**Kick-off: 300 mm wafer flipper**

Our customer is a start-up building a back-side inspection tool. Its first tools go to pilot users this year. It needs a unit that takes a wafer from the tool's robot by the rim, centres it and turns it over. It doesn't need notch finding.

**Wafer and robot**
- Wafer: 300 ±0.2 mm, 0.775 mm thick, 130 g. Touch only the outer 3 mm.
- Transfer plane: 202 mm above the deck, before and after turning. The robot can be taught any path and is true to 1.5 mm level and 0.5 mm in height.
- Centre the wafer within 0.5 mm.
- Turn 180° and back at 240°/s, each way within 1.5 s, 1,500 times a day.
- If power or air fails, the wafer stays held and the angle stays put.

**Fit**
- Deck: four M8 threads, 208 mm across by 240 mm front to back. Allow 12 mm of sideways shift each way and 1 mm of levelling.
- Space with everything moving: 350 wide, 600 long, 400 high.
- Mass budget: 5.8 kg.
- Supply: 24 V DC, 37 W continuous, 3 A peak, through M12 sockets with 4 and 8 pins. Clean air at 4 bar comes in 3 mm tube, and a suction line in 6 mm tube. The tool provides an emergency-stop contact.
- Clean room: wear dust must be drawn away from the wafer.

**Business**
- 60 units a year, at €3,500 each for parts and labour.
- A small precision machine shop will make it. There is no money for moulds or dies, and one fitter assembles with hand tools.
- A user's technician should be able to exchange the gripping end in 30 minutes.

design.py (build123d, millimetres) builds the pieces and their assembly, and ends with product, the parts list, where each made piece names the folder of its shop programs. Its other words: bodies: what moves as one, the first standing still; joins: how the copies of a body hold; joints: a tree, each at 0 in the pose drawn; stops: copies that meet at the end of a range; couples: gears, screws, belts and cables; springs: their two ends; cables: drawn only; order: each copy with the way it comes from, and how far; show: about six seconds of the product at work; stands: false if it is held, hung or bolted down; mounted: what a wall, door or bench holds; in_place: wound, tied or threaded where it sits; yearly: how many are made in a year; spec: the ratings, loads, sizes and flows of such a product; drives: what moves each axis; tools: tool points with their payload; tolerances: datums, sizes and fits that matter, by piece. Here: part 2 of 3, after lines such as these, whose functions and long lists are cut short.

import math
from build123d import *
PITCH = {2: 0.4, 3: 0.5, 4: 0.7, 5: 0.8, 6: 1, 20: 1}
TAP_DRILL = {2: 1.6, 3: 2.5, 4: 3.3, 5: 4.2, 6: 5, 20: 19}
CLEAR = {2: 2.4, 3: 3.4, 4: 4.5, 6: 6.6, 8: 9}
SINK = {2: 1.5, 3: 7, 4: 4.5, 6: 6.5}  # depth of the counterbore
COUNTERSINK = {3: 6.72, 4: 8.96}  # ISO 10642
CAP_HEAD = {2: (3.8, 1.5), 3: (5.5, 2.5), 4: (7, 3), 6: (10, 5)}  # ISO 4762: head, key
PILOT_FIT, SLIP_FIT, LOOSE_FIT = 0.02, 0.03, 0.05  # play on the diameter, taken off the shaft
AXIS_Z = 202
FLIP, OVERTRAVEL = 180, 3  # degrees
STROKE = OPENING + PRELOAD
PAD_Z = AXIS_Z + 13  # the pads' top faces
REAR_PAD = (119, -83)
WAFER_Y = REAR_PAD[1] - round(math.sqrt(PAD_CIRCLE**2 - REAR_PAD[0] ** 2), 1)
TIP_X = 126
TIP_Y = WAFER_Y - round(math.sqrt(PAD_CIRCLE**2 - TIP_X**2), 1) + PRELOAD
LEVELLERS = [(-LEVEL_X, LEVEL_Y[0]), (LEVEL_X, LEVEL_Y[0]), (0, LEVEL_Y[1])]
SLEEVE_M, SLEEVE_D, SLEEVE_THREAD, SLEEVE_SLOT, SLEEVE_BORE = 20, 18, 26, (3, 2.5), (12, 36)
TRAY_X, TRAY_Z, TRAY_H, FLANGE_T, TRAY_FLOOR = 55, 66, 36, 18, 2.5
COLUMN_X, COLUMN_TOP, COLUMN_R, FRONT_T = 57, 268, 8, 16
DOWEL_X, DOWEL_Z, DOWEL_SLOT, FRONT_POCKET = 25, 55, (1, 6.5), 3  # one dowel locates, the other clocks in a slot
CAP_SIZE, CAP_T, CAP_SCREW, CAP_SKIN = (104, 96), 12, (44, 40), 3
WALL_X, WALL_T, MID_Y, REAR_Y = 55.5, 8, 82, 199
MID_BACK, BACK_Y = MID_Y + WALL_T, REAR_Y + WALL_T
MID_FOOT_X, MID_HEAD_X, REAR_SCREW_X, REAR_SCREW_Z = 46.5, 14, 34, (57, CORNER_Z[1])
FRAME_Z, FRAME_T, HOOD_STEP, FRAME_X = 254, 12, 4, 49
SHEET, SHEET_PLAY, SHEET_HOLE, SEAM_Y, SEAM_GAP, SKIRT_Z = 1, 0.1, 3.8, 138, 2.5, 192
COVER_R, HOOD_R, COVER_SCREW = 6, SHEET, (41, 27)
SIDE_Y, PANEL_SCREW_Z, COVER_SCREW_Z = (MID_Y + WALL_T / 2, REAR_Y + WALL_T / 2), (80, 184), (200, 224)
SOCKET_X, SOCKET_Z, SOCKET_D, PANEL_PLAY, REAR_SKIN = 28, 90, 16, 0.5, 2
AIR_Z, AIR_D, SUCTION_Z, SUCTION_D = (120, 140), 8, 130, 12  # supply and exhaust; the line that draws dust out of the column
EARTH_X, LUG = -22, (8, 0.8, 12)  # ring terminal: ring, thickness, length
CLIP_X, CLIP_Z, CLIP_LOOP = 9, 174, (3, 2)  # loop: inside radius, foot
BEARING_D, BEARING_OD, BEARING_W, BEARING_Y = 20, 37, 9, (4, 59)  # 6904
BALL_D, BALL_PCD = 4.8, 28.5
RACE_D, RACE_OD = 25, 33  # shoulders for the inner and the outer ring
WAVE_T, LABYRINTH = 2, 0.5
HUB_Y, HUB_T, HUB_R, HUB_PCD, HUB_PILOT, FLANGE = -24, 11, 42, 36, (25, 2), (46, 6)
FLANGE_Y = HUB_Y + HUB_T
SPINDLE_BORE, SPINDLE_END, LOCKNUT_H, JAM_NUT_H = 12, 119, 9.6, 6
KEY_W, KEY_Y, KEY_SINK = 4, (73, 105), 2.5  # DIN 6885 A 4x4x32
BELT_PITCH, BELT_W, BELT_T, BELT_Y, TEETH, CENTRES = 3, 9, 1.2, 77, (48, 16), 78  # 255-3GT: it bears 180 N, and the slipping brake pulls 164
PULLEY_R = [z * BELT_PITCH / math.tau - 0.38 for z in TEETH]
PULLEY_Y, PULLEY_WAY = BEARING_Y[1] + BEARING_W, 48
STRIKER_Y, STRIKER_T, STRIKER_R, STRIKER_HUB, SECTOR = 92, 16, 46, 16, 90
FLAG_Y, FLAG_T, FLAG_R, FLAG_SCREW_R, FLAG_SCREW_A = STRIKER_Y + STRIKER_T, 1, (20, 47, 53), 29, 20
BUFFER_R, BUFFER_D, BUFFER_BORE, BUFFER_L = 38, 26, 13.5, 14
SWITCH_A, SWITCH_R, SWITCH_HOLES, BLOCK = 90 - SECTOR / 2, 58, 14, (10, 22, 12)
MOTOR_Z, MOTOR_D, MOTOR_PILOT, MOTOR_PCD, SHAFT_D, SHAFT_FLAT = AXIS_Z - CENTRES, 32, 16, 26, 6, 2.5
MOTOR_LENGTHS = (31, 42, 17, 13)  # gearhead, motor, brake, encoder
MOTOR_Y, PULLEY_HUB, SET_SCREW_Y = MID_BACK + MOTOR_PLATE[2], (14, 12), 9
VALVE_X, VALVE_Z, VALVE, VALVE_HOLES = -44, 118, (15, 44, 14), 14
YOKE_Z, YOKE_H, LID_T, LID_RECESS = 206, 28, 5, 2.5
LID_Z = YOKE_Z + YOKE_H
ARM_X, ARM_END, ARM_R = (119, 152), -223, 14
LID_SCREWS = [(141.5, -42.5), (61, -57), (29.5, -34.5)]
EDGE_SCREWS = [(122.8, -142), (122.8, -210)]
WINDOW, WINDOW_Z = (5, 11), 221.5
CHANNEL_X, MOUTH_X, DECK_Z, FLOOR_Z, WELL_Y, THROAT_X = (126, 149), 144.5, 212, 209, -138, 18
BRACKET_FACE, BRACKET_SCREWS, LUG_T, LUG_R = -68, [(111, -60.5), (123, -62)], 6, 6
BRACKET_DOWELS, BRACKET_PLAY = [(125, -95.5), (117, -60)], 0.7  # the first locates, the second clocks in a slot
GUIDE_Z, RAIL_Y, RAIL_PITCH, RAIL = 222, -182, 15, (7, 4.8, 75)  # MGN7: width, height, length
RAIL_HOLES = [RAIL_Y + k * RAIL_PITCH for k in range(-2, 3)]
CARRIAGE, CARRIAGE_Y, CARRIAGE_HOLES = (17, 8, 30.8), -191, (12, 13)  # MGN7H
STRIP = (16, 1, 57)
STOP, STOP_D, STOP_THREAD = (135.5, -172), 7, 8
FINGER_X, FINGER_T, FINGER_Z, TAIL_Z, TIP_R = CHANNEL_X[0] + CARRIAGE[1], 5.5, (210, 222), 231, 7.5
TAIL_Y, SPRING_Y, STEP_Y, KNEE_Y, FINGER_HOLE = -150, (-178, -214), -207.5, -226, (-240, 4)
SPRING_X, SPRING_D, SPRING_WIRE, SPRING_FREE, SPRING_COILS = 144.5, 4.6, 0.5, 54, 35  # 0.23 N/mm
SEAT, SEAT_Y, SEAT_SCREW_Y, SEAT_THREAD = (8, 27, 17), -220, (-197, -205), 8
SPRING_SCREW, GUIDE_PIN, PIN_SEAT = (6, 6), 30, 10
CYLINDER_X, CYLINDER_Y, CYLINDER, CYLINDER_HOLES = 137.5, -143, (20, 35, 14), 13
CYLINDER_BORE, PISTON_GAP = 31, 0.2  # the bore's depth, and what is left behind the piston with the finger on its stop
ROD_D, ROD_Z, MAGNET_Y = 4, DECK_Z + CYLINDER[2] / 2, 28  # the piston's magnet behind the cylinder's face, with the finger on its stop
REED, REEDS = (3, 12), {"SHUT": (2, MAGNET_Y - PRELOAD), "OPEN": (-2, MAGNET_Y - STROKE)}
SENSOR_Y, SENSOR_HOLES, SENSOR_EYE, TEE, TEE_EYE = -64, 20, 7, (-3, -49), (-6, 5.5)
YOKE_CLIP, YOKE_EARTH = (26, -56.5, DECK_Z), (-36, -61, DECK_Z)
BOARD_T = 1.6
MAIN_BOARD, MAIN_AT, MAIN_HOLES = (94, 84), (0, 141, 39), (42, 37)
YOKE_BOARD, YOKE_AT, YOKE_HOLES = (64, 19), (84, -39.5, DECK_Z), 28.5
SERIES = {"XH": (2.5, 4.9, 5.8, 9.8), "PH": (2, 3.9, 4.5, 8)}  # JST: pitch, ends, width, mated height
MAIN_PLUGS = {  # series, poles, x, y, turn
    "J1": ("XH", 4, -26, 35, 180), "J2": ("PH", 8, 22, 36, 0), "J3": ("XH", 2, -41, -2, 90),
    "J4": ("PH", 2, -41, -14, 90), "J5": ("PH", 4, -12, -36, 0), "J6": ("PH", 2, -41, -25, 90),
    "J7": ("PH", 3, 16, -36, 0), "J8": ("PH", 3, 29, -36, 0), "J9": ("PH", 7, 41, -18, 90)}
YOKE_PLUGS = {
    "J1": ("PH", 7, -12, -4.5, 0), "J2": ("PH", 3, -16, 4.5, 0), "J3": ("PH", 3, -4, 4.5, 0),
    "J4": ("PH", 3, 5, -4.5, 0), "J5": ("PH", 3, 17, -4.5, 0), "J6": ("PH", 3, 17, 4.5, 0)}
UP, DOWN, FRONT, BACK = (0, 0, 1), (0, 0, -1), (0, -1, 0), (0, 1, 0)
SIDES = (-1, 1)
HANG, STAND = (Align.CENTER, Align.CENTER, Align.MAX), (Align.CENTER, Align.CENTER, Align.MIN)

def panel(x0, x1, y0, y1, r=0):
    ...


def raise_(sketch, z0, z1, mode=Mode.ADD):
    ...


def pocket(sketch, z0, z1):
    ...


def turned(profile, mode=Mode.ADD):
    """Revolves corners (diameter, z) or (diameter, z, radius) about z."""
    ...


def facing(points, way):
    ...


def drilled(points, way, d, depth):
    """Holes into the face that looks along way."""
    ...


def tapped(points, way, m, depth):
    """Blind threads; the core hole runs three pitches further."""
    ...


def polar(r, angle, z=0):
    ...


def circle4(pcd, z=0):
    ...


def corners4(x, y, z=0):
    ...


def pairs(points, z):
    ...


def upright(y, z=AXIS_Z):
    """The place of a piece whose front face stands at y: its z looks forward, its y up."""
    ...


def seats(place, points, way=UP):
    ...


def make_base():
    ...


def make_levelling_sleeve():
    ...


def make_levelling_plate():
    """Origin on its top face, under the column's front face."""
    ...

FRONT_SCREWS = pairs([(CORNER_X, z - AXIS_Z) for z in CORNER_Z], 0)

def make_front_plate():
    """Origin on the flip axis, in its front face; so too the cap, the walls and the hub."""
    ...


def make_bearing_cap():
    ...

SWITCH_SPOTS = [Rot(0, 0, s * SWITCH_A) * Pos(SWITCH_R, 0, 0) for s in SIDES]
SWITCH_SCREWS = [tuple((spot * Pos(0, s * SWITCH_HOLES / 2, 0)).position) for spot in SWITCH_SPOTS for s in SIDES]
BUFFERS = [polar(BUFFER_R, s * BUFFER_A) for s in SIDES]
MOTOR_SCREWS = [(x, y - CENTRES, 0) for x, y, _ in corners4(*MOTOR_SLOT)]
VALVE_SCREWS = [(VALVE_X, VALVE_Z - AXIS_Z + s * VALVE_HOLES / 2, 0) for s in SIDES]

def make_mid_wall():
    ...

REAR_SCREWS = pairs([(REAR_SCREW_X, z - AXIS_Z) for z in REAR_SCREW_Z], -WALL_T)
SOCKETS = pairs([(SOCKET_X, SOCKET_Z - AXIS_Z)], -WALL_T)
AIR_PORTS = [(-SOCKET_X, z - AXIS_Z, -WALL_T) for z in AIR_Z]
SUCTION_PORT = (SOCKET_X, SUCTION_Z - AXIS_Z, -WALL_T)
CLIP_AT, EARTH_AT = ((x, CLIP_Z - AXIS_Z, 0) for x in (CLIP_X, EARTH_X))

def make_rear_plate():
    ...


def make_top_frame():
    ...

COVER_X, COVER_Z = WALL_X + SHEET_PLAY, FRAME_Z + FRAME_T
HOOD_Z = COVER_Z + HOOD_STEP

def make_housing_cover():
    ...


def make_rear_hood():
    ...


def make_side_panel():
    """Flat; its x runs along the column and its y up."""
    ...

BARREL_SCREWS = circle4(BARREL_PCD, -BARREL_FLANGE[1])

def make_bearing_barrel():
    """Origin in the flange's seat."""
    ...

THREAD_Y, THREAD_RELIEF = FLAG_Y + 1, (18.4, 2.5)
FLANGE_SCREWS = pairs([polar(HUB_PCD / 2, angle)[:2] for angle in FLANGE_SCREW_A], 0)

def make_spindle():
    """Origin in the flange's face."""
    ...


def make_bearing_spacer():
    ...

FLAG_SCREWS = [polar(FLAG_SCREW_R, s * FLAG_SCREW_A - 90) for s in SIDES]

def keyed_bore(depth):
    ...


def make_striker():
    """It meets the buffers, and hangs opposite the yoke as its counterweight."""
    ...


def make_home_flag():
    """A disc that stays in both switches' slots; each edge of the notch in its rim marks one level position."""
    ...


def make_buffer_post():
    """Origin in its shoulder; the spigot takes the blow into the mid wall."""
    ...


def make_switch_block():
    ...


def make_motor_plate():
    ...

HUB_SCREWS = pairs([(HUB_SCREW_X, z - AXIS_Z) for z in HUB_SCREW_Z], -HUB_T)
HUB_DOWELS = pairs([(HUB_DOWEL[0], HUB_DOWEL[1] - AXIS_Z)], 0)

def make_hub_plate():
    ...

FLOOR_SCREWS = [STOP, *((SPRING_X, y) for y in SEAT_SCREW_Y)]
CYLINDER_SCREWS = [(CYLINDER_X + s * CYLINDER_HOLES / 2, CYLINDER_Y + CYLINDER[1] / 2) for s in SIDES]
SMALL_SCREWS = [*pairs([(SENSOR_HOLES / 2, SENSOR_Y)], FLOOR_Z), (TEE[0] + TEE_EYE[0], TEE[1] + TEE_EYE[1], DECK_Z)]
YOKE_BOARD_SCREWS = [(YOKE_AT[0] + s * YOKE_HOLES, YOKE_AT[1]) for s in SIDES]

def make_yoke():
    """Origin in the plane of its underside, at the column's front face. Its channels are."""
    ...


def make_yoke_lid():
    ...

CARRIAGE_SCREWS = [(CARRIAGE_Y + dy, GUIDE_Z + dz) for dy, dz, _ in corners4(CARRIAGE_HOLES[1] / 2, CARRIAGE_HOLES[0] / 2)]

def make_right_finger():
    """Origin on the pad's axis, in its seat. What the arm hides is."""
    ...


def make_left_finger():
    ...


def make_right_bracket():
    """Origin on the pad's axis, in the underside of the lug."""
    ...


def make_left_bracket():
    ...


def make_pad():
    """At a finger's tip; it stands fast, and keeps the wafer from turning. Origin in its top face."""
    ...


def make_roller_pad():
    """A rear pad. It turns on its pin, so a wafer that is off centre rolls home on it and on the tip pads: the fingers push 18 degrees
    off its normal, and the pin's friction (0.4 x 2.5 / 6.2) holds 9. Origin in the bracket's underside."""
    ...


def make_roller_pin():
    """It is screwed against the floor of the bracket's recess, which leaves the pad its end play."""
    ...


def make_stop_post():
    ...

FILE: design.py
def make_spring_seat():
    """The spring goes in last, from the front, and the spring screw after it. The finger's pin runs inside the coil, 1 clear of the bore.
    Origin under its front face."""
    (w, l, h), m, mouth = SEAT, SPRING_SCREW[0], [(0, 0, GUIDE_Z - FLOOR_Z)]
    with BuildPart() as seat:
        raise_(panel(-w / 2, w / 2, 0, l, 0.8), 0, h)
        tapped([(0, y - SEAT_Y, 0) for y in SEAT_SCREW_Y], DOWN, 3, 6)
        drilled(mouth, FRONT, TAP_DRILL[m], l)
        drilled(mouth, FRONT, m, SEAT_THREAD)
    return seat.part


SPRING_L = SPRING_Y[0] - SPRING_Y[1]


def make_closing_spring():
    with BuildPart() as spring:
        Cylinder(SPRING_D / 2, SPRING_L, align=STAND)
        Hole(SPRING_D / 2 - SPRING_WIRE)
    return spring.part


def make_rail_strip():
    """It spreads the load of the rail's screws."""
    w, t, l = STRIP
    with BuildPart() as strip:
        with BuildSketch():
            RectangleRounded(l, w, 2)
            with GridLocations(RAIL_PITCH, 0, len(RAIL_HOLES) - 1, 1):
                Circle(CLEAR[3] / 2, mode=Mode.SUBTRACT)
        extrude(amount=t)
    return strip.part


def bare_board(size, holes, d):
    with BuildPart() as board:
        with BuildSketch():
            Rectangle(*size)
            with Locations(holes):
                Circle(d / 2, mode=Mode.SUBTRACT)
        extrude(amount=BOARD_T)
    return board.part


def make_controller_board():
    return bare_board(MAIN_BOARD, corners4(*MAIN_HOLES), 3.2)


def make_yoke_board():
    return bare_board(YOKE_BOARD, pairs([(YOKE_HOLES, 0)], 0), 2.2)


# ================================================================ bought parts
def key_socket(z, across, depth):
    with BuildSketch(mode=Mode.PRIVATE) as hexagon:
        RegularPolygon(across / 2, 6, major_radius=False)
    pocket(hexagon.sketch, z - depth, z)


def shank(m, length):
    return [(m, 0.12 * m - length), (0.76 * m, -length), (0, -length)]


def make_cap_screw(m, length):
    head, key = CAP_HEAD[m]
    with BuildPart() as screw:
        turned([(0, m), (0.91 * head, m), (head, 0.9 * m), (head, 0), (m, 0), *shank(m, length)])
        key_socket(m, key, 0.55 * m)
    return screw.part


def make_flat_screw(m, length):
    with BuildPart() as screw:
        turned([(0, 0), (COUNTERSINK[m], 0), (m, (m - COUNTERSINK[m]) / 2), *shank(m, length)])
        key_socket(0, (m + 1) / 2, 0.44 * m)
    return screw.part


def make_button_screw(length):
    with BuildPart() as screw:
        turned([(0, 1.65), (2.6, 1.65), (5.2, 0.66), (5.7, 0.25), (5.7, 0), (3, 0), *shank(3, length)])
        key_socket(1.65, 2, 1.1)
    return screw.part


def make_set_screw(m, length):
    with BuildPart() as screw:
        turned([(0, 0), (m, 0), *shank(m, length)])
        key_socket(0, m / 2, 0.39 * length)
    return screw.part


def make_dowel(d, length):
    with BuildPart() as pin:
        Cylinder(d / 2, length, align=STAND)
        chamfer(pin.edges().filter_by(GeomType.CIRCLE), d / 10)
    return pin.part


def ring(outside, bore, length):
    with BuildPart() as part:
        Cylinder(outside / 2, length, align=HANG)
        Hole(bore / 2)
    return part.part


def make_outer_ring():
    with BuildPart() as part:
        turned([(BEARING_OD, 0, 0.5), (BEARING_OD, -BEARING_W, 0.5), (31.5, -BEARING_W), (31.5, 0.5 - BEARING_W), (25.6, 0.5 - BEARING_W), (25.6, -0.5), (31.5, -0.5), (31.5, 0)])
        with Locations((0, 0, -BEARING_W / 2)):
            Torus(BALL_PCD / 2, BALL_D / 2 - 0.02)
    return part.part


def make_inner_ring():
    with BuildPart() as part:
        turned([(BEARING_D, 0, 0.5), (25.5, 0), (25.5, -BEARING_W), (BEARING_D, -BEARING_W, 0.5)])
        with Locations((0, 0, -BEARING_W / 2)):
            Torus(BALL_PCD / 2, BALL_D / 2, mode=Mode.SUBTRACT)
    return part.part


def make_key():
    with BuildPart() as key:
        with BuildSketch():
            SlotOverall(KEY_Y[1] - KEY_Y[0], KEY_W, rotation=90)
        extrude(amount=KEY_W)
    return key.part


def make_slotted_nut(height):
    """Size 4, M20 x 1; what stands over 6 is the collar of a locking insert."""
    with BuildPart() as nut:
        turned([(BEARING_D, 0), (27, 0), (32, -1.5), (32, -JAM_NUT_H), (BEARING_D, -JAM_NUT_H)])
        with PolarLocations(16, 4):
            Box(4, 4, JAM_NUT_H, align=HANG, mode=Mode.SUBTRACT)
        if height > JAM_NUT_H:
            turned([(BEARING_D, -JAM_NUT_H), (27, -JAM_NUT_H), (27, -height, 1), (BEARING_D, -height)])
    return nut.part


def toothed(k, z0, z1):
    with BuildSketch(mode=Mode.PRIVATE) as wheel:
        Circle(PULLEY_R[k])
        with PolarLocations(PULLEY_R[k] - 0.3, TEETH[k]):
            Circle(0.9, mode=Mode.SUBTRACT)
    raise_(wheel.sketch, z0, z1)


PULLEY_FACE = BELT_W / 2 + 0.5
SET_SCREWS = [((0, SHAFT_FLAT, -SET_SCREW_Y), BACK), ((SHAFT_D / 2, 0, -SET_SCREW_Y), (1, 0, 0))]  # their tips: on the flat, and square to it


def make_spindle_pulley():
    mid, length = PULLEY_Y - BELT_Y, STRIKER_Y - PULLEY_Y
    with BuildPart() as pulley:
        toothed(0, mid - PULLEY_FACE, mid + PULLEY_FACE)
        turned([(0, 0), (RACE_D, 0), (RACE_D, mid), (32, mid), (32, -length), (0, -length)])
        keyed_bore(length)
    return pulley.part


def make_motor_pulley():
    """Origin in the belt's plane."""
    face, (hub, end) = PULLEY_FACE, PULLEY_HUB
    with BuildPart() as pulley:
        toothed(1, -face, face)
        turned([(0, face + 1), (18, face + 1), (18, face), (0, face)])
        turned([(0, -face), (18, -face), (18, -face - 1), (hub, -face - 1), (hub, -end), (0, -end)])
        Hole(SHAFT_D / 2)
        for _, way in SET_SCREWS:
            drilled([Vector(way) * hub / 2 - (0, 0, SET_SCREW_Y)], way, 4, hub / 2)
    return pulley.part


def make_belt():
    lean = math.degrees(math.asin((PULLEY_R[0] - PULLEY_R[1]) / CENTRES))
    with BuildPart() as belt:
        with BuildSketch():
            for grow, mode in ((BELT_T, Mode.ADD), (0, Mode.SUBTRACT)):
                (a, b, _), (c, d, _) = (polar(r + grow, -lean) for r in PULLEY_R)
                with BuildLine():
                    ThreePointArc((a, b), (0, PULLEY_R[0] + grow), (-a, b))
                    Line((-a, b), (-c, d - CENTRES))
                    ThreePointArc((-c, d - CENTRES), (0, -CENTRES - PULLEY_R[1] - grow), (c, d - CENTRES))
                    Line((c, d - CENTRES), (a, b))
                make_face(mode=mode)
        extrude(amount=BELT_W / 2, both=True)
    return belt.part


GEARHEAD_L, BRAKE_AT, ENCODER_AT = MOTOR_LENGTHS[0], sum(MOTOR_LENGTHS[:2]), sum(MOTOR_LENGTHS[:3])


def make_gearmotor():
    with BuildPart() as case:
        turned([(SHAFT_D + 0.06, 2), (MOTOR_PILOT - PILOT_FIT, 2), (MOTOR_PILOT - PILOT_FIT, 0), (MOTOR_D, 0), (MOTOR_D, 2 - GEARHEAD_L), (MOTOR_D - 2, 2 - GEARHEAD_L),
                (MOTOR_D - 2, -GEARHEAD_L), (MOTOR_D, -GEARHEAD_L), (MOTOR_D, -BRAKE_AT), (0, -BRAKE_AT), (0, -14), (SHAFT_D + 0.06, -14)])
        drilled(circle4(MOTOR_PCD), UP, 3, 7)
    return case.part


def make_gearmotor_shaft():
    with BuildPart() as shaft:
        turned([(0, 22), (SHAFT_D - 1, 22), (SHAFT_D, 21.5), (SHAFT_D, -13.9), (0, -13.9)])
        pocket(panel(-3, 3, SHAFT_FLAT, 4), 5, 22)
    return shaft.part


def make_motor_end(d, length):
    """The brake or the encoder, with the nose that its lead leaves by."""
    with BuildPart() as unit:
        Cylinder(d / 2, length, align=HANG)
        raise_(panel(-4, 4, -d / 2 - 2, 0), 2 - length, -2)
    return unit.part


def make_flip_switch():
    """Origin between its screws; the flag passes through the slot on its -x side."""
    with BuildPart() as switch:
        raise_(panel(-10.5, 4, -3.2, 3.2), -13, 0)
        raise_(panel(-3.5, 3.5, -10.5, 10.5, 3), -3, 0)
        pocket(panel(-11, -3.5, -4, 4), -9, -4)
        drilled([(0, s * SWITCH_HOLES / 2, 0) for s in SIDES], UP, 3.2, 3)
    return switch.part


VALVE_PORT = 16


def make_valve():
    w, l, h = VALVE
    with BuildPart() as valve:
        raise_(panel(-w / 2, w / 2, -l / 2, l / 2, 1), -h, 0)
        with Locations((0, -VALVE_PORT, -h), (0, 0, -h)):
            Cylinder(3.5, 9, align=HANG)  # push-in ports for supply and exhaust
        drilled([(0, -VALVE_PORT, -h - 9), (0, 0, -h - 9)], DOWN, 3, 8)
        drilled([(0, VALVE_PORT, -h)], DOWN, 5, 5)
        drilled([(0, s * VALVE_HOLES / 2, 0) for s in SIDES], UP, 3.2, h)
    return valve.part


def make_throttle():
    with BuildPart() as throttle:
        turned([(2, -3.5), (5, -3.5), (5, 0), (9, 0), (9, 12), (7, 12), (7, 19), (3, 19), (3, 11), (2, 11)])
        with Locations(facing([(-4, 0, 6)], (-1, 0, 0))):
            Cylinder(2.5, 4, align=STAND)  # needle
    return throttle.part


def make_panel_fitting(d, across, out, into, bore):
    """A socket or bulkhead; origin in the panel's outer face."""
    with BuildPart() as body:
        with BuildSketch():
            RegularPolygon(across / 2, 6, major_radius=False)
        extrude(amount=4)
        turned([(0, out), (0.75 * d, out), (0.75 * d, 0), (d, 0), (d, -into), (0, -into)])
        drilled([(0, 0, out)], UP, bore, out + into if bore < 8 else out - 3)
    return body.part


def make_panel_nut(d, across, height=3):
    with BuildPart() as nut:
        with BuildSketch():
            RegularPolygon(across / 2, 6, major_radius=False)
            Circle(d / 2, mode=Mode.SUBTRACT)
        extrude(amount=height)
    return nut.part


LUG_BARREL = 3.4


def make_earth_lug():
    """The lead leaves along x."""
    d, t, length = LUG
    with BuildPart() as lug:
        Cylinder(d / 2, t, align=STAND)
        raise_(panel(0, length - 2, -1.5, 1.5), 0, t)
        with Locations(facing([(length, 0, LUG_BARREL / 2 + 0.1)], (1, 0, 0))):
            Cylinder(LUG_BARREL / 2, length - d / 2 - 2, align=HANG)
        drilled([(0, 0, t)], UP, 4.3, t)
    return lug.part


def make_cable_clip():
    r, t = CLIP_LOOP
    with BuildPart() as clip:
        raise_(panel(-CLIP_X, 5, -4, 4), 0, t)
        with Locations(facing([(-CLIP_X, 0, r + t - 1)], BACK)):
            Cylinder(r + t - 1, 8)
            Cylinder(r, 8, mode=Mode.SUBTRACT)
        drilled([(0, 0, t)], UP, 3.2, t)
    return clip.part


def make_guide_rail():
    """It lies along x, on z = 0, and is tapped from below."""
    w, h, l = RAIL
    with BuildPart() as rail:
        Box(l, w, h, align=STAND)
        for s in SIDES:
            with Locations(facing([(0, s * w / 2, 3.3)], (1, 0, 0))):
                Cylinder(0.6, l, mode=Mode.SUBTRACT)
        drilled([(y - RAIL_Y, 0, h) for y in RAIL_HOLES], UP, 3, h)
    return rail.part


CARRIAGE_TAPS = corners4(CARRIAGE_HOLES[1] / 2, CARRIAGE_HOLES[0] / 2, CARRIAGE[1])


def make_guide_carriage():
    w, h, l = CARRIAGE
    with BuildPart() as block:
        raise_(panel(-10.9, 10.9, -w / 2, w / 2), 1.5, h)
        raise_(panel(-l / 2, l / 2, 0.2 - w / 2, w / 2 - 0.2), 1.5, h - 0.3)
        Box(l, RAIL[0] + 0.06, RAIL[1] + 0.03, align=STAND, mode=Mode.SUBTRACT)
        for s in SIDES:
            with Locations(facing([(0, s * RAIL[0] / 2, 3.3)], (1, 0, 0))):
                Cylinder(0.57, l)  # balls
        drilled(CARRIAGE_TAPS, UP, 2, 2.5)
    return block.part


def make_grip_cylinder():
    """Origin under the middle of its front face."""
    w, l, h = CYLINDER
    with BuildPart() as body:
        raise_(panel(-w / 2, w / 2, 0, l, 1), 0, h)
        with Locations(facing([(0, l, h / 2)], BACK)):
            Cylinder(1, 3.5, align=STAND)  # barb
        drilled([(0, 0, h / 2)], FRONT, ROD_D + 0.06, CYLINDER_BORE)
        drilled([(s * CYLINDER_HOLES / 2, l / 2, h) for s in SIDES], UP, 3.3, h)
        for x, _ in REEDS.values():
            pocket(panel(x - REED[0] / 2, x + REED[0] / 2, 0, l), h - REED[0], h)
    return body.part


def make_piston_rod():
    """Origin in its rounded tip. It only pushes on the finger's tail, so the rail alone guides the finger; the closing spring takes both back."""
    inside = CYLINDER_Y - TAIL_Y + CYLINDER_BORE - PISTON_GAP
    with BuildPart() as rod:
        turned([(0, 0), (ROD_D, 0, 1), (ROD_D, -inside), (0, -inside)])
    return rod.part


def make_finger_switch():
    """It slides in its slot, and its own set screw locks it."""
    w, l = REED
    with BuildPart() as switch:
        Box(w, l, w + 1, align=STAND)
        drilled([(0, 2 - l / 2, w + 1)], UP, 1.6, 0.5)
    return switch.part


def make_wafer_sensor():
    with BuildPart() as sensor:
        raise_(panel(-7, 7, -5, 5, 1), 0, 18)
        raise_(panel(-13, 13, -3, 3, 2), 0, 3)
        drilled(pairs([(SENSOR_HOLES / 2, 0)], 3), UP, 2.2, 3)
        drilled([(0, 0, 0)], DOWN, 5, 0.5)  # lens
        drilled([(0, -5, WINDOW_Z - FLOOR_Z)], FRONT, 3, 0.8)  # trimmer
    return sensor.part


TEE_Z, TEE_ARM = 3, 9


def make_air_tee():
    x, y = TEE_EYE
    with BuildPart() as tee:
        raise_(panel(x - 2.5, 1, 0, y + 2.5, 1), 0, 3)
        for d, mode in ((5, Mode.ADD), (3, Mode.SUBTRACT)):
            with Locations(facing([(0, 0, TEE_Z)], (1, 0, 0))):
                Cylinder(d / 2, 2 * TEE_ARM, mode=mode)
            with Locations(facing([(0, 0, TEE_Z)], BACK)):
                Cylinder(d / 2 - 0.1, TEE_ARM, align=STAND, mode=mode)
        drilled([(x, y, 3)], UP, 2.2, 3)
    return tee.part


def make_plug(series, poles):
    """A shrouded, keyed header with the lead's housing in it."""
    pitch, ends, width, height = SERIES[series]
    length = pitch * (poles - 1) + ends
    with BuildPart() as plug:
        Box(length, width, height - 2, align=STAND)
        Box(length - 1.2, width - 1.2, height, align=STAND)
        with Locations((0, -width / 2, 2)):
            Box(length - 3, 1, height, align=STAND, mode=Mode.SUBTRACT)
    return plug.part


# ================================================================ places
TRAY, FRAME, YOKE, LID = Pos(0, 0, TRAY_Z), Pos(0, 0, FRAME_Z), Pos(0, 0, YOKE_Z), Pos(0, 0, LID_Z)
FRONT_PLATE, CAP, MID, BEHIND, REAR, HUB = (upright(y) for y in (0, -CAP_T, MID_Y, MID_BACK, REAR_Y, HUB_Y))
MOTOR, MOTOR_PULLEY, HERE = upright(MOTOR_Y, MOTOR_Z), upright(BELT_Y, MOTOR_Z), Location()
VALVE_PLACE = BEHIND * Pos(VALVE_X, VALVE_Z - AXIS_Z)
CLIPS = [REAR * Pos(CLIP_AT), Pos(YOKE_CLIP) * Rot(0, 0, -90)]
REED_SPOTS = pairs([(CYLINDER_X + x, CYLINDER_Y + y) for x, y in REEDS.values()], DECK_Z + CYLINDER[2] - REED[0])
LUGS = [REAR * Pos(EARTH_AT) * Rot(0, 0, 90), Pos(YOKE_EARTH)]


def sunk(points, way, depth):
    return [Vector(p) - Vector(way) * depth for p in points]


def on_wall(s, x, y, z):
    """On the side s, with z looking outward and x along the arm."""
    return Location(Plane(origin=(s * x, y, z), x_dir=(0, s, 0), z_dir=(s, 0, 0)))


def plug_places(kind):
    return [Pos(at) * Pos(x, y, BOARD_T) * Rot(0, 0, turn) for at, plugs in ((MAIN_AT, MAIN_PLUGS), (YOKE_AT, YOKE_PLUGS))
            for series, poles, x, y, turn in plugs.values() if (series, poles) == kind]


def each_side(spots):
    return [spot for s in SIDES for spot in spots(s)]


# name: (standard, thread, length, where the heads bear)
SCREWS = {
    "Levelling screw": ("ISO4762", 6, 55, seats(TRAY, [(x, y, -SINK[6]) for x, y in LEVELLERS])),
    "Front plate screw": ("ISO4762", 6, 20, seats(FRONT_PLATE, sunk(FRONT_SCREWS, UP, SINK[6]))),
    "Bearing cap screw": ("ISO4762", 6, 20, seats(CAP, corners4(*CAP_SCREW, -SINK[6]))),
    "Wall foot screw": ("ISO4762", 4, 16, seats(TRAY, pairs([(MID_FOOT_X, SIDE_Y[0])], -8), DOWN)),
    "Wall head screw": ("ISO4762", 4, 16, seats(FRAME, pairs([(MID_HEAD_X, SIDE_Y[0])], FRAME_T - SINK[4]))),
    "Rear plate screw": ("ISO4762", 4, 12, seats(REAR, sunk(REAR_SCREWS, DOWN, SINK[4]), DOWN)),
    "Barrel screw": ("ISO4762", 4, 12, seats(upright(FRONT_T), BARREL_SCREWS, DOWN)),
    "Motor plate screw": ("ISO4762", 4, 12, seats(upright(MOTOR_Y), MOTOR_SCREWS, DOWN)),
    "Buffer screw": ("ISO4762", 6, 16, seats(MID, BUFFERS)),
    "Switch screw": ("ISO4762", 3, 20, seats(BEHIND, sunk(SWITCH_SCREWS, UP, BLOCK[2] + 3), DOWN)),
    "Valve screw": ("ISO4762", 3, 20, seats(BEHIND, sunk(VALVE_SCREWS, UP, VALVE[2]), DOWN)),
    "Gearhead screw": ("ISO10642", 3, 10, seats(upright(MID_BACK, MOTOR_Z), circle4(MOTOR_PCD))),
    "Controller screw": ("ISO7380", 3, 8, seats(Pos(MAIN_AT), corners4(*MAIN_HOLES, BOARD_T))),
    "Clip screw": ("ISO7380", 3, 8, [clip * Pos(0, 0, CLIP_LOOP[1]) for clip in CLIPS]),
    "Earth stud": ("ISO4762", 4, 20, [LUGS[0] * Pos(0, 0, LUG[1])]),
    "Earth screw": ("ISO4762", 4, 6, [LUGS[1] * Pos(0, 0, LUG[1])]),
    "Top screw": ("ISO7380", 3, 8, seats(HERE, pairs([COVER_SCREW], COVER_Z + SHEET))),
    "Side screw": ("ISO7380", 3, 8, each_side(lambda s: facing([(s * (COVER_X + SHEET), y, z) for y in SIDE_Y for z in PANEL_SCREW_Z + COVER_SCREW_Z], (s, 0, 0)))),
    "Flag screw": ("ISO7380", 3, 8, seats(upright(FLAG_Y + FLAG_T), FLAG_SCREWS, DOWN)),
    "Flange screw": ("ISO4762", 4, 12, seats(HUB, sunk(FLANGE_SCREWS, UP, SINK[4]))),
    "Hub screw": ("ISO4762", 4, 16, seats(HUB, sunk(HUB_SCREWS, DOWN, SINK[4]), DOWN)),
    "Lid screw": ("ISO10642", 4, 12, seats(LID, pairs(LID_SCREWS, LID_T))),
    "Lid arm screw": ("ISO10642", 3, 10, seats(LID, pairs([*EDGE_SCREWS, STOP], LID_T))),
    "Floor screw": ("ISO10642", 3, 8, seats(YOKE, pairs(FLOOR_SCREWS, 0), DOWN)),
    "Rail screw": ("ISO7380", 3, 12, each_side(lambda s: facing([(s * (ARM_X[0] - STRIP[1]), y, GUIDE_Z) for y in RAIL_HOLES[1:]], (-s, 0, 0)))),
    "Rail end screw": ("ISO7380", 3, 10, each_side(lambda s: facing([(s * ARM_X[0], RAIL_HOLES[0], GUIDE_Z)], (-s, 0, 0)))),
    "Cylinder screw": ("ISO4762", 3, 20, seats(HERE, pairs(CYLINDER_SCREWS, DECK_Z + CYLINDER[2]))),
    "Bracket screw": ("ISO4762", 3, 20, seats(YOKE, pairs(BRACKET_SCREWS, SINK[3]), DOWN)),
    "Rear pad screw": ("ISO10642", 3, 10, seats(HERE, pairs([REAR_PAD], PAD_Z + LUG_T))),
    "Sensor screw": ("ISO4762", 2, 6, seats(HERE, [(x, y, z + 3) for x, y, z in SMALL_SCREWS])),
    "Yoke board screw": ("ISO4762", 2, 6, seats(HERE, [(x, y, DECK_Z + BOARD_T) for x, y in YOKE_BOARD_SCREWS])),
    "Tip pad screw": ("ISO10642", 4, 16, seats(HERE, pairs([(TIP_X, TIP_Y)], FINGER_Z[1]))),
    "Carriage screw": ("ISO4762", 2, 6, each_side(lambda s: facing([(s * (FINGER_X + FINGER_T - SINK[2]), y, z) for y, z in CARRIAGE_SCREWS], (s, 0, 0)))),
}


def screws(name):
    standard, m, length, spots = SCREWS[name]
    screw = make_button_screw(length) if standard == "ISO7380" else (make_cap_screw if standard == "ISO4762" else make_flat_screw)(m, length)
    return copies(screw, spots)


def copies(piece, spots):
    return [spot * piece for spot in spots]


if __name__ == "__main__":
    assembly = Compound(children=[
        HERE * make_base(),  # Base-1
        *copies(make_levelling_sleeve(), [TRAY * Pos(x, y) * Rot(0, 0, turn) for (x, y), turn in zip(LEVELLERS, (-45, 0, 0))]),  # Levelling sleeve
        TRAY * make_levelling_plate(),  # Levelling plate-1
        TRAY * Pos(*LEVELLERS[2], -FLANGE_T) * make_slotted_nut(JAM_NUT_H),  # Levelling nut-1
        FRONT_PLATE * make_front_plate(),  # Front plate-1
        *copies(make_dowel(4, 12), facing(pairs([(DOWEL_X, FRONT_T - 6)], DOWEL_Z), BACK)),  # Front plate dowel
        CAP * make_bearing_cap(),  # Bearing cap-1
        MID * make_mid_wall(),  # Mid wall-1
        REAR * make_rear_plate(),  # Rear plate-1
        FRAME * make_top_frame(),  # Top frame-1
        Pos(0, 0, COVER_Z) * make_housing_cover(),  # Housing cover-1
        Pos(0, 0, HOOD_Z) * make_rear_hood(),  # Rear hood-1
        *copies(make_side_panel(), [Location(Plane.YZ.offset(x)) for x in (-COVER_X - SHEET, COVER_X)]),  # Side panel
        upright(FRONT_T) * make_bearing_barrel(),  # Bearing barrel-1
        *copies(make_outer_ring(), map(upright, BEARING_Y)),  # Bearing outer ring
        *copies(make_inner_ring(), map(upright, BEARING_Y)),  # Bearing inner ring
        upright(BEARING_Y[0] - WAVE_T) * ring(BEARING_OD - 0.5, 32, WAVE_T),  # Wave spring-1
        upright(BEARING_Y[0] + BEARING_W) * make_bearing_spacer(),  # Bearing spacer-1
        upright(FLANGE_Y) * make_spindle(),  # Spindle-1
        Pos(0, sum(KEY_Y) / 2, AXIS_Z + BEARING_D / 2 - KEY_SINK) * make_key(),  # Key-1
        upright(PULLEY_Y) * make_spindle_pulley(),  # Spindle pulley-1
        upright(STRIKER_Y) * make_striker(),  # Striker-1
        upright(FLAG_Y) * make_slotted_nut(LOCKNUT_H),  # Locknut-1
        upright(FLAG_Y) * make_home_flag(),  # Home flag-1
        *copies(make_buffer_post(), seats(BEHIND, BUFFERS, DOWN)),  # Buffer post
        *copies(ring(BUFFER_D, BUFFER_BORE, BUFFER_L), seats(BEHIND, BUFFERS)),  # Stop buffer
        *copies(make_switch_block(), [BEHIND * spot for spot in SWITCH_SPOTS]),  # Switch block
        *copies(make_flip_switch(), [upright(MID_BACK + BLOCK[2]) * spot for spot in SWITCH_SPOTS]),  # Flip home switch
        upright(MID_BACK, MOTOR_Z) * make_motor_plate(),  # Motor plate-1
        MOTOR * make_gearmotor(),  # Flip gearmotor-1
        MOTOR * make_gearmotor_shaft(),  # Gearmotor shaft-1
        MOTOR * Pos(0, 0, -BRAKE_AT) * make_motor_end(MOTOR_D, MOTOR_LENGTHS[2]),  # Motor brake-1
        MOTOR * Pos(0, 0, -ENCODER_AT) * make_motor_end(28, MOTOR_LENGTHS[3]),  # Motor encoder-1
        MOTOR_PULLEY * make_motor_pulley(),  # Motor pulley-1
        *copies(make_set_screw(4, 4), [seats(MOTOR_PULLEY, sunk([tip], way, -4), way)[0] for tip, way in SET_SCREWS]),  # Pulley set screw
        upright(BELT_Y) * make_belt(),  # Timing belt-1
        VALVE_PLACE * make_valve(),  # Grip valve-1
        VALVE_PLACE * Pos(0, VALVE_PORT, -VALVE[2]) * Rot(180, 0, 0) * make_throttle(),  # Throttle-1
        seats(REAR, SOCKETS, DOWN)[0] * make_panel_fitting(SOCKET_D, 19, 14, 12, 8.5),  # Power socket-1
        seats(REAR, SOCKETS, DOWN)[1] * make_panel_fitting(SOCKET_D, 19, 14, 12, 8.5),  # Host socket-1
        *copies(make_panel_nut(SOCKET_D, 19), seats(REAR, sunk(SOCKETS, DOWN, REAR_SKIN))),  # Socket nut
        *copies(make_panel_fitting(AIR_D, 10, 10, 12, 3), seats(REAR, AIR_PORTS, DOWN)),  # Air bulkhead
        *copies(make_panel_nut(AIR_D, 10), seats(REAR, sunk(AIR_PORTS, DOWN, REAR_SKIN))),  # Bulkhead nut
        seats(REAR, [SUCTION_PORT], DOWN)[0] * make_panel_fitting(SUCTION_D, 14, 12, 12, 6),  # Suction bulkhead-1
        seats(REAR, sunk([SUCTION_PORT], DOWN, REAR_SKIN))[0] * make_panel_nut(SUCTION_D, 14),  # Suction nut-1
        *copies(make_earth_lug(), LUGS),  # Earth lug
        seats(REAR, sunk([EARTH_AT], UP, WALL_T), DOWN)[0] * make_panel_nut(4, 7, 3.2),  # Earth nut-1
        *copies(make_cable_clip(), CLIPS),  # Cable clip
        Pos(MAIN_AT) * make_controller_board(),  # Controller board-1
        HUB * make_hub_plate(),  # Hub plate-1
        HUB * Pos(0, -HUB_PCD / 2, -HUB_T - 5) * make_dowel(3, 10),  # Flange dowel-1
        *copies(make_dowel(3, 12), seats(HUB, sunk(HUB_DOWELS, UP, 6))),  # Hub dowel
        YOKE * make_yoke(),  # Yoke-1
        LID * make_yoke_lid(),  # Yoke lid-1
        Pos(-REAR_PAD[0], REAR_PAD[1], PAD_Z) * make_left_bracket(),  # Left pad bracket-1
        Pos(*REAR_PAD, PAD_Z) * make_right_bracket(),  # Right pad bracket-1
        Pos(-TIP_X, TIP_Y, PAD_Z) * make_left_finger(),  # Left finger-1
        Pos(TIP_X, TIP_Y, PAD_Z) * make_right_finger(),  # Right finger-1
        *copies(make_dowel(3, 12), facing(pairs(BRACKET_DOWELS, LID_Z - 0.5), DOWN)),  # Bracket dowel
        *copies(make_pad(), map(Pos, pairs([(TIP_X, TIP_Y)], PAD_Z))),  # Pad
        *copies(make_roller_pad(), map(Pos, pairs([REAR_PAD], PAD_Z))),  # Roller pad
        *copies(make_roller_pin(), map(Pos, pairs([REAR_PAD], PAD_Z))),  # Roller pin
        *copies(make_guide_rail(), [on_wall(s, CHANNEL_X[0], RAIL_Y, GUIDE_Z) for s in SIDES]),  # Guide rail
        *copies(make_guide_carriage(), [on_wall(s, CHANNEL_X[0], CARRIAGE_Y, GUIDE_Z) for s in SIDES]),  # Guide carriage
        *copies(make_rail_strip(), [on_wall(s, ARM_X[0] - STRIP[1], RAIL_Y + RAIL_PITCH / 2, GUIDE_Z) for s in SIDES]),  # Rail strip
        *copies(make_stop_post(), map(Pos, pairs([STOP], FLOOR_Z))),  # Stop post
        *copies(make_spring_seat(), map(Pos, pairs([(SPRING_X, SEAT_Y)], FLOOR_Z))),  # Spring seat
        *copies(make_dowel(3, GUIDE_PIN), facing(pairs([(SPRING_X, SPRING_Y[0] + PIN_SEAT)], GUIDE_Z), FRONT)),  # Spring pin

        *copies(make_set_screw(*SPRING_SCREW), facing(pairs([(SPRING_X, SPRING_Y[1] - SPRING_SCREW[1])], GUIDE_Z), FRONT)),  # Spring screw
        *copies(make_closing_spring(), facing(pairs([(SPRING_X, SPRING_Y[1])], GUIDE_Z), BACK)),  # Closing spring
        *copies(make_grip_cylinder(), map(Pos, pairs([(CYLINDER_X, CYLINDER_Y)], DECK_Z))),  # Grip cylinder
        *copies(make_piston_rod(), facing(pairs([(CYLINDER_X, TAIL_Y)], ROD_Z), FRONT)),  # Piston rod
        *copies(make_finger_switch(), map(Pos, REED_SPOTS)),  # Finger switch
        Pos(0, SENSOR_Y, FLOOR_Z) * make_wafer_sensor(),  # Wafer sensor-1
        Pos(*TEE, DECK_Z) * make_air_tee(),  # Air tee-1
        Pos(YOKE_AT) * make_yoke_board(),  # Yoke board-1
        *copies(make_plug("XH", 2), plug_places(("XH", 2))),  # Plug XH2
        *copies(make_plug("XH", 4), plug_places(("XH", 4))),  # Plug XH4
        *copies(make_plug("PH", 2), plug_places(("PH", 2))),  # Plug PH2
        *copies(make_plug("PH", 3), plug_places(("PH", 3))),  # Plug PH3
        *copies(make_plug("PH", 4), plug_places(("PH", 4))),  # Plug PH4
        *copies(make_plug("PH", 7), plug_places(("PH", 7))),  # Plug PH7
        *copies(make_plug("PH", 8), plug_places(("PH", 8))),  # Plug PH8
        *screws("Levelling screw"),  # Levelling screw
        *screws("Front plate screw"),  # Front plate screw
        *screws("Bearing cap screw"),  # Bearing cap screw
        *screws("Wall foot screw"),  # Wall foot screw
        *screws("Wall head screw"),  # Wall head screw
        *screws("Rear plate screw"),  # Rear plate screw
        *screws("Barrel screw"),  # Barrel screw
        *screws("Motor plate screw"),  # Motor plate screw
        *screws("Buffer screw"),  # Buffer screw
        *screws("Switch screw"),  # Switch screw
        *screws("Valve screw"),  # Valve screw
        *screws("Gearhead screw"),  # Gearhead screw
        *screws("Controller screw"),  # Controller screw
        *screws("Clip screw"),  # Clip screw
        *screws("Earth stud"),  # Earth stud
        *screws("Earth screw"),  # Earth screw
        *screws("Top screw"),  # Top screw
        *screws("Side screw"),  # Side screw
        *screws("Flag screw"),  # Flag screw
        *screws("Flange screw"),  # Flange screw
        *screws("Hub screw"),  # Hub screw
        *screws("Lid screw"),  # Lid screw
        *screws("Lid arm screw"),  # Lid arm screw
        *screws("Floor screw"),  # Floor screw
        *screws("Rail screw"),  # Rail screw
        *screws("Rail end screw"),  # Rail end screw
        *screws("Cylinder screw"),  # Cylinder screw
        *screws("Bracket screw"),  # Bracket screw
        *screws("Rear pad screw"),  # Rear pad screw
        *screws("Sensor screw"),  # Sensor screw
        *screws("Yoke board screw"),  # Yoke board screw
        *screws("Tip pad screw"),  # Tip pad screw
        *screws("Carriage screw"),  # Carriage screw
    ])


# ================================================================ the product
def named(piece, *numbers):
    """Copies of a piece by number; all of a screw's, if none is given."""
    return [f"{piece}-{n}" for n in numbers or range(1, len(SCREWS[piece][3]) + 1)]


def one(*pieces):
    return [f"{piece}-1" for piece in pieces]


def half(screw, side):
    """The screws of the left (1) or the right (2) side."""
    count = len(SCREWS[screw][3]) // 2
    return named(screw)[count * (side - 1):count * side]


def put(what, way, travel):
    return {"put": [what] if isinstance(what, str) else what, "from": list(way), "travel": travel}


def drive(screw, which=None):
    """The step that runs these screws in along their axis."""
    which = which or named(screw)
    _, m, length, spots = SCREWS[screw]
    way = Plane(spots[named(screw).index(which[0])]).z_dir
    return put(which, [round(v) for v in way], length + 30)


def made(name, material, finish, **more):
    return name, {"folder": name.lower().replace(" ", "_"), "material": material, "finish": finish, **more}


def thread(male, d, pitch, start, end):
    return {"male": male, "d": d, "pitch": pitch, "from": list(start), "to": list(end)}


def taps(d, points, way, depth):
    return [thread(False, d, PITCH[d], p, Vector(p) - Vector(way) * depth) for p in points]


def bought(name, finish, material, grams, threads=()):
    return {"bought": name, "finish": finish, "material": material, "grams": grams, **({"threads": list(threads)} if threads else {})}


def cable(d, finish, first, last, *stretches):
    """A lead through points, each stretch on its body; it leaves along first and arrives along last."""
    marks = [(body, Vector(p)) for body, points in stretches for p in points]
    ways = [Vector(first), *(((b - a).normalized() + (c - b).normalized()).normalized() for (_, a), (_, b), (_, c) in zip(marks, marks[1:], marks[2:])), Vector(last)]
    return {"d": d, "finish": finish, "through": [[body, [round(v, 2) for v in p], [round(v, 3) for v in way]] for (body, p), way in zip(marks, ways)]}


def plug_top(at, plugs, reference, above=0):
    series, _, x, y, _ = plugs[reference]
    return (at[0] + x, at[1] + y, at[2] + BOARD_T + SERIES[series][3] + above)


def to_main(reference, above=12):
    return [plug_top(MAIN_AT, MAIN_PLUGS, reference, h) for h in (above, 0)]


def to_yoke(reference, s=-1, r=7):
    """A quarter turn down into the plug, from the side s."""
    x, y, z = plug_top(YOKE_AT, YOKE_PLUGS, reference)
    return [(x + s * (r - u), y, z + v) for u, v, _ in (polar(r, angle) for angle in (90, 60, 30, 0))]


def flipped(points, s):
    return [(s * x, y, z) for x, y, z in points]


def through_clip(aside):
    x, y, z = YOKE_CLIP
    return [(x + u, y + CLIP_X + aside, z + sum(CLIP_LOOP) - 1) for u in (-4, 4)]


def through_spindle(x):
    """From the clip, by a slack loop, through the spindle and the hub into the yoke."""
    clip_y = REAR_Y - sum(CLIP_LOOP) + 1
    return ("column", [(x, clip_y, CLIP_Z - 9), (x, clip_y, CLIP_Z - 4), (x, clip_y, CLIP_Z + 8), (3 * x, 190, 208), (4 * x, 168, 228), (2 * x, 146, 210)]), \
           ("yoke", [(x, SPINDLE_END + 8, AXIS_Z), (x, SPINDLE_END - 10, AXIS_Z), (x, 10, AXIS_Z + 1), (x, -8, AXIS_Z + 2.2), (1.2 * x, -19, 208.8), (1.4 * x, -29, 213.8)])


ALU, HARD_ALU, SHEET_ALU, STAINLESS = "aluminium 6061-T6", "aluminium 7075-T6", "aluminium 5052-H32", "stainless steel 303"
PALE, GREY, BRIGHT = "#cfd1d8 anodised aluminium", "#a2a2a6 anodised aluminium", "#e6e7ea anodised aluminium"
GEARMOTOR = "DC servo gearmotor 24 V 27 W 1.3 A, 0.33 Nm at the output, 32 mm, planetary gearbox 10:1 that bears 2 Nm, with power-off motor brake 0.1 Nm and 512-line encoder"
BEARING, GUIDE = "deep groove ball bearing 6904-2RS 20x37x9", "miniature profile rail guide MGN7H, rail 75 long, tapped from below"
AIR_CYLINDER = "pneumatic cylinder, 6 mm bore, 15 mm stroke, 4 bar, no spring, plain rod end, rod side vented, with two solid-state magnetic switches 5 V (on over 3 mm) in its slots"
PLUG_KINDS = sorted({plug[:2] for plug in (*MAIN_PLUGS.values(), *YOKE_PLUGS.values())})
PLUG_BOARDS = {f"Plug {series}{poles}-{k + 1}": board for series, poles in PLUG_KINDS for k, board in enumerate(
    board for board, plugs in (("Controller board-1", MAIN_PLUGS), ("Yoke board-1", YOKE_PLUGS)) for plug in plugs.values() if plug[:2] == (series, poles))}
MAIN_SOCKETS, YOKE_SOCKETS = ([plug for plug, board in PLUG_BOARDS.items() if board == name] for name in one("Controller board", "Yoke board"))
HANDS = {1: "Left", 2: "Right"}
ARM_WAYS = {"SHUT": [(139.5, -107, 224.8), (141.5, -96, 228), (143, -71, 231.5), (138.5, -53, 231.5), (125, -40, 231)],  # the two switch leads, along an arm
            "OPEN": [(135.7, -106, 224.8), (138, -94, 227), (140.5, -73, 229.5), (136, -55, 229.5), (126, -45.5, 229.5)]}
SPINDLE_END_AT = (0, 0, FLANGE_Y - SPINDLE_END)


def finger_steps(k):
    """One finger with its pad and guide, built on the bench; the carriage is pressed on its shoulder."""
    return {"group": f"finger {k}", "steps": [
        {"put": [f"{HANDS[k]} finger-1"]}, put(f"Spring pin-{k}", FRONT, 15), put(f"Pad-{k}", DOWN, 10), drive("Tip pad screw", half("Tip pad screw", k)),
        put([f"Guide rail-{k}", f"Guide carriage-{k}"], (3 - 2 * k, 0, 0), 20), drive("Carriage screw", half("Carriage screw", k))]}


def arm_steps(k):
    return [finger_steps(k), put(f"@finger {k}", UP, 45), put(f"Rail strip-{k}", (3 - 2 * k, 0, 0), 20), drive("Rail screw", half("Rail screw", k)),
            drive("Rail end screw", half("Rail end screw", k)),
            put(f"Stop post-{k}", UP, 35), put(f"Spring seat-{k}", FRONT, 40), drive("Floor screw", half("Floor screw", k)),
            put(f"Closing spring-{k}", FRONT, 55), put(f"Spring screw-{k}", FRONT, 30),
            put([f"Grip cylinder-{k}", f"Piston rod-{k}", *named("Finger switch", 2 * k - 1, 2 * k)], UP, 30), drive("Cylinder screw", half("Cylinder screw", k)),
            {"group": f"rear pad {k}", "steps": [{"put": [f"{HANDS[k]} pad bracket-1"]}, put(f"Roller pad-{k}", DOWN, 15), put(f"Roller pin-{k}", DOWN, 25),
                                                 drive("Rear pad screw", half("Rear pad screw", k))]},
            put(f"@rear pad {k}", DOWN, 30), drive("Bracket screw", half("Bracket screw", k))]


def board_steps(board, sockets):
    return {"group": board.lower(), "steps": [{"put": one(board)}, put(sockets, UP, 15)]}


product = {
    "name": "Wafer aligner gripper unit (edge-grip wafer flipper)",
    "yearly": 60,
    "pieces": {
        **dict([
            made("Base", ALU, "#bcbdc1 anodised aluminium"),
            made("Levelling sleeve", STAINLESS, "stainless steel", threads=[thread(True, SLEEVE_M, 1, (0, 0, 0), (0, 0, -SLEEVE_THREAD))]),
            made("Levelling plate", ALU, PALE, threads=taps(SLEEVE_M, [(x, y, 0) for x, y in LEVELLERS], UP, FLANGE_T)),
            *(made(name, ALU, PALE) for name in ("Front plate", "Bearing cap", "Mid wall", "Rear plate", "Bearing barrel", "Motor plate", "Switch block")),
            made("Top frame", ALU, "black anodised aluminium"),
            *(made(name, SHEET_ALU, "#bdbcb9 anodised aluminium") for name in ("Housing cover", "Side panel")),
            made("Rear hood", SHEET_ALU, "#b0afac anodised aluminium"),
            made("Spindle", STAINLESS, "stainless steel", threads=[thread(True, BEARING_D, 1, (0, 0, FLANGE_Y - THREAD_Y), SPINDLE_END_AT)]),
            *(made(name, STAINLESS, "stainless steel") for name in ("Striker", "Roller pin", "Stop post")),
            *(made(name, HARD_ALU, PALE) for name in ("Bearing spacer", "Buffer post")),
            *(made(name, ALU, GREY) for name in ("Hub plate", "Yoke", "Yoke lid")),
            *(made(f"{hand} {name}", HARD_ALU, BRIGHT) for hand in HANDS.values() for name in ("finger", "pad bracket")),
            *(made(name, "acetal (POM)", "#d8b98e plastic") for name in ("Pad", "Roller pad")),
            made("Spring seat", ALU, "#1f62b5 anodised aluminium"),
            made("Closing spring", "stainless steel 304", "stainless steel"),
            *(made(name, SHEET_ALU, "black anodised aluminium") for name in ("Home flag", "Rail strip")),
            made("Controller board", "FR4", "green"), made("Yoke board", "FR4", "green")]),
        "Bearing outer ring": bought(BEARING, "steel", "bearing steel 100Cr6", 24),
        "Bearing inner ring": bought(BEARING, "steel", "bearing steel 100Cr6", 13),
        "Wave spring": bought("bearing preload wave spring washer for a 37 bore, 3.8 free, 90 N at 2 mm", "stainless steel", "stainless spring steel 301", 2),
        "Key": bought("parallel key DIN 6885 A 4x4x32", "steel", "steel C45", 4),
        "Locknut": bought("self-locking slotted nut GUK M20x1, with nylon insert", "steel", "steel C45", 25, taps(BEARING_D, [(0, 0, 0)], UP, LOCKNUT_H)),
        "Levelling nut": bought("slotted nut KM4 M20x1, stainless", "stainless steel", STAINLESS, 19, taps(SLEEVE_M, [(0, 0, 0)], UP, JAM_NUT_H)),
        "Spindle pulley": bought("timing pulley 3GT, 48 teeth, 3 mm pitch, for a 9 belt, finish-bored 20 with a 4 keyway", "aluminium", ALU, 44),
        "Motor pulley": bought("timing pulley 3GT, 16 teeth, 3 mm pitch, for a 9 belt, flanged, bore 6", "aluminium", ALU, 7,
                               [tap for _, way in SET_SCREWS for tap in taps(4, [Vector(way) * PULLEY_HUB[0] / 2 - (0, 0, SET_SCREW_Y)], way, 4)]),
        "Timing belt": bought("polyurethane timing belt 255-3GT, 3 mm pitch, 9 wide", "black rubber", "TPU", 6),
        "Stop buffer": bought("polyurethane buffer sleeve 13.5x26x14, 90 Shore A", "#c8742a rubber", "TPU", 6),
        "Flip gearmotor": bought(GEARMOTOR, "blackened steel", "steel C45", 320, taps(3, circle4(MOTOR_PCD), UP, 7)),
        "Gearmotor shaft": bought(GEARMOTOR, "steel", "steel C45", 8),
        "Motor brake": bought(GEARMOTOR, "steel", "steel C45", 50),
        "Motor encoder": bought(GEARMOTOR, "black plastic", "PBT-GF30", 14),
        "Flip home switch": bought("slotted photoelectric switch 5 V, 5 mm slot, NPN", "black plastic", "PBT-GF30", 3),
        "Finger switch": bought(AIR_CYLINDER, "black plastic", "PBT-GF30", 1),
        "Wafer sensor": bought("convergent reflective photoelectric sensor 5 V, 10 mm range, NPN", "black plastic", "PBT-GF30", 5),
        "Grip valve": bought("3/2 solenoid air valve 24 V 1 W, normally vented, with a piped exhaust", "#d9d9d2 plastic", "PBT-GF30", 18, taps(5, [(0, VALVE_PORT, -VALVE[2])], DOWN, 5)),
        "Throttle": bought("needle air throttle M5, both ways, for 3 mm tube", "nickel", "brass C360", 6, [thread(True, 5, 0.8, (0, 0, 0), (0, 0, -3.5))]),
        "Air tee": bought("push-in tee for 3 mm tube, with mounting eye", "white plastic", "PBT-GF30", 1),
        "Air bulkhead": bought("push-in bulkhead union M8x0.75, for 3 mm tube", "nickel", "brass C360", 8, [thread(True, AIR_D, 0.75, (0, 0, 0), (0, 0, -12))]),
        "Bulkhead nut": bought("panel nut M8x0.75", "nickel", "brass C360", 1, [thread(False, AIR_D, 0.75, (0, 0, 0), (0, 0, 3))]),
        "Suction bulkhead": bought("push-in bulkhead union M12x1, for 6 mm tube", "nickel", "brass C360", 14, [thread(True, SUCTION_D, 1, (0, 0, 0), (0, 0, -12))]),
        "Suction nut": bought("panel nut M12x1", "nickel", "brass C360", 1.4, [thread(False, SUCTION_D, 1, (0, 0, 0), (0, 0, 3))]),
        "Earth lug": bought("crimp ring terminal M4, for 0.5 mm2", "tin", "copper", 0.7),
        "Spring screw": bought("set screw ISO 4026 M6x6, stainless, with a nylon locking patch", "stainless steel", "stainless steel 304", 1,
                               [thread(True, SPRING_SCREW[0], 1, (0, 0, 0), (0, 0, -SPRING_SCREW[1]))]),
        "Power socket": bought("M12 panel connector, A-coded, 4 pins, 24 V 4 A", "nickel", "brass C360", 16, [thread(True, SOCKET_D, 1.5, (0, 0, 0), (0, 0, -12))]),
        "Host socket": bought("M12 panel connector, A-coded, 8 pins, 24 V 2 A", "nickel", "brass C360", 16, [thread(True, SOCKET_D, 1.5, (0, 0, 0), (0, 0, -12))]),
        "Socket nut": bought("panel nut M16x1.5", "nickel", "brass C360", 3, [thread(False, SOCKET_D, 1.5, (0, 0, 0), (0, 0, 3))]),
        "Cable clip": bought("nylon P-clip for 6 mm", "white plastic", "PA6", 1),
        "Guide rail": bought(GUIDE, "stainless steel", "stainless steel 420", 16, taps(3, [(y - RAIL_Y, 0, 0) for y in RAIL_HOLES], DOWN, RAIL[1])),
        "Guide carriage": bought(GUIDE, "stainless steel", "stainless steel 420", 15, taps(2, CARRIAGE_TAPS, UP, 2.5)),
        "Grip cylinder": bought(AIR_CYLINDER, "aluminium", ALU, 23),
        "Piston rod": bought(AIR_CYLINDER, "stainless steel", STAINLESS, 4),
        **{f"Plug {series}{poles}": bought(f"JST {series} connector, {poles} poles, header with its keyed plug", "#efe9d6 plastic", "PA6", 0.2 * poles) for series, poles in PLUG_KINDS},
        "Front plate dowel": {"bought": "ISO2338 4x12"}, "Hub dowel": {"bought": "ISO2338 3x12"}, "Flange dowel": {"bought": "ISO2338 3x10"}, "Bracket dowel": {"bought": "ISO2338 3x12"},
        "Spring pin": {"bought": f"ISO2338 3x{GUIDE_PIN}"}, "Pulley set screw": {"bought": "ISO4026 M4x4"}, "Earth nut": {"bought": "ISO4032 M4", "finish": "stainless steel"},
        **{name: {"bought": f"{standard} M{m}x{length}", "finish": "stainless steel"} for name, (standard, m, length, _) in SCREWS.items()}},
    "bodies": {
        "column": one("Base"),
        "yoke": [*one("Spindle", "Bearing spacer", "Key", "Spindle pulley", "Striker", "Locknut", "Home flag", "Hub plate", "Flange dowel", "Yoke", "Yoke lid",
                      "Left pad bracket", "Right pad bracket", "Wafer sensor", "Air tee", "Yoke board"), "Cable clip-2", "Clip screw-2", "Earth lug-2", *YOKE_SOCKETS,
                 *named("Finger switch", 1, 2, 3, 4), *named("Bracket dowel", 1, 2, 3, 4),
                 *(copy for piece in ("Bearing inner ring", "Hub dowel", "Roller pin", "Guide rail", "Rail strip", "Stop post", "Spring seat", "Spring screw", "Closing spring",
                                      "Grip cylinder") for copy in named(piece, 1, 2)),
                 *(copy for screw in ("Flag", "Flange", "Hub", "Lid", "Lid arm", "Floor", "Rail", "Rail end", "Cylinder", "Bracket", "Rear pad", "Sensor", "Yoke board", "Earth")
                   for copy in named(f"{screw} screw"))],
        "motor shaft": [*one("Gearmotor shaft", "Motor pulley"), *named("Pulley set screw", 1, 2)],
        **{f"{hand.lower()} finger": [f"{hand} finger-1", *(f"{piece}-{k}" for piece in ("Pad", "Guide carriage", "Spring pin", "Piston rod")),
                                      *half("Tip pad screw", k), *half("Carriage screw", k)] for k, hand in HANDS.items()},
        **{f"{hand.lower()} roller": [f"Roller pad-{k}"] for k, hand in HANDS.items()}},
    "joins": [
        *([f"Front plate dowel-{k}", "Levelling plate-1", "press"] for k in HANDS), *([f"Hub dowel-{k}", "Yoke-1", "press"] for k in HANDS),
        ["Flange dowel-1", "Spindle-1", "press"], *([f"Spring pin-{k}", f"{hand} finger-1", "press"] for k, hand in HANDS.items()),
        *([dowel, "Yoke-1", "press"] for dowel in named("Bracket dowel", 1, 2, 3, 4)),
        *([f"Bearing inner ring-{k}", "Spindle-1", "press"] for k in HANDS), *([plug, board, "solder"] for plug, board in PLUG_BOARDS.items())],
    "joints": [
        {"name": "flip", "type": "hinge", "on": "column", "moves": "yoke", "at": [0, BEARING_Y[0], AXIS_Z], "axis": list(BACK), "range": [-OVERTRAVEL, FLIP + OVERTRAVEL]},
        {"name": "motor", "type": "hinge", "on": "column", "moves": "motor shaft", "at": [0, MOTOR_Y, MOTOR_Z], "axis": list(BACK)},
        *({"name": f"{hand.lower()} grip", "type": "slide", "on": "yoke", "moves": f"{hand.lower()} finger", "at": [(2 * k - 3) * FINGER_X, CARRIAGE_Y, GUIDE_Z],
           "axis": list(FRONT), "range": [0, STROKE]} for k, hand in HANDS.items()),
        *({"name": f"{hand.lower()} roller", "type": "hinge", "on": "yoke", "moves": f"{hand.lower()} roller", "at": [(2 * k - 3) * REAR_PAD[0], REAR_PAD[1], AXIS_Z],
           "axis": list(UP)} for k, hand in HANDS.items())],
    "stops": [
        {"joint": "flip", "at": -OVERTRAVEL, "between": ["Striker-1", "Stop buffer-1"]},
        {"joint": "flip", "at": FLIP + OVERTRAVEL, "between": ["Striker-1", "Stop buffer-2"]},
        *({"joint": f"{hand.lower()} grip", "at": end, "between": [f"{hand} finger-1", f"Stop post-{k}"]} for k, hand in HANDS.items() for end in (0, STROKE))],
    "couples": [{"follows": "motor", "drive": "flip", "between": one("Motor pulley", "Spindle pulley"), "belt": "Timing belt-1"}],
    "springs": [{"copy": f"Closing spring-{k}", "from": ["yoke", [(2 * k - 3) * SPRING_X, SPRING_Y[1], GUIDE_Z]],
                 "to": [f"{hand.lower()} finger", [(2 * k - 3) * SPRING_X, SPRING_Y[0], GUIDE_Z]]} for k, hand in HANDS.items()],
    "drives": [
        # 41 mNm x 10 x 3 at 0.8 efficiency; the peak is at the driver's limit of 2 A; the controller sets the speed, and trips if the encoder lags
        {"joint": "flip", "by": one("Flip gearmotor", "Gearmotor shaft"), "rated": 0.98, "peak": 1.5, "speed": 240, "brake": True},
        # 6 mm bore at 4 bar, less friction, against a spring of 4.8 N on the wafer and 7 N open; the throttle sets the speed
        *({"joint": f"{hand.lower()} grip", "by": [f"Grip cylinder-{k}", f"Piston rod-{k}"], "rated": 9.3, "peak": 11.3, "speed": 30} for k, hand in HANDS.items())],
    "tools": [{"on": "Yoke-1", "at": [0, WAFER_Y, AXIS_Z], "payload_kg": 0.13}],
    # Rails: 24 V, 3 A at most, from the power socket through J1, a fuse and a reverse diode.
    #   VM, 24 V, 2.2 A: the same, looped through the host's emergency stop contact (J1.3 to J1.4), which so cuts the drives.
    #   5 V, 1 A: converter U1, for the controller, the encoder and all sensors. Air: 4 bar at the bulkhead.
    # Motor (1.3 A rated, 2 A limit): bridge U3 on VM, J3. Brake (0.15 A): Q1 on VM, J4. Valve (0.05 A): Q2 on VM, J6.
    # Encoder: J5. Flip switches: J7, J8. Host, three inputs and three outputs through optocouplers: J2.
    # Four finger switches and the wafer sensor: yoke board J2 to J6, then its J1 through the spindle to J9. HELD needs both SHUT and WAFER.
    # Earth: the host's lead goes on the stud in the rear plate, and a lead through the spindle bonds the yoke; screw seats are masked against the anodising.
    "cables": [
        cable(4, "black rubber", FRONT, DOWN, ("column", [(-SOCKET_X, BACK_Y - 12, SOCKET_Z), (-27, 181.5, 84.5), *to_main("J1", 20)])),
        cable(4, "grey rubber", FRONT, DOWN, ("column", [(SOCKET_X, BACK_Y - 12, SOCKET_Z), (25, 182, 84.5), *to_main("J2", 20)])),
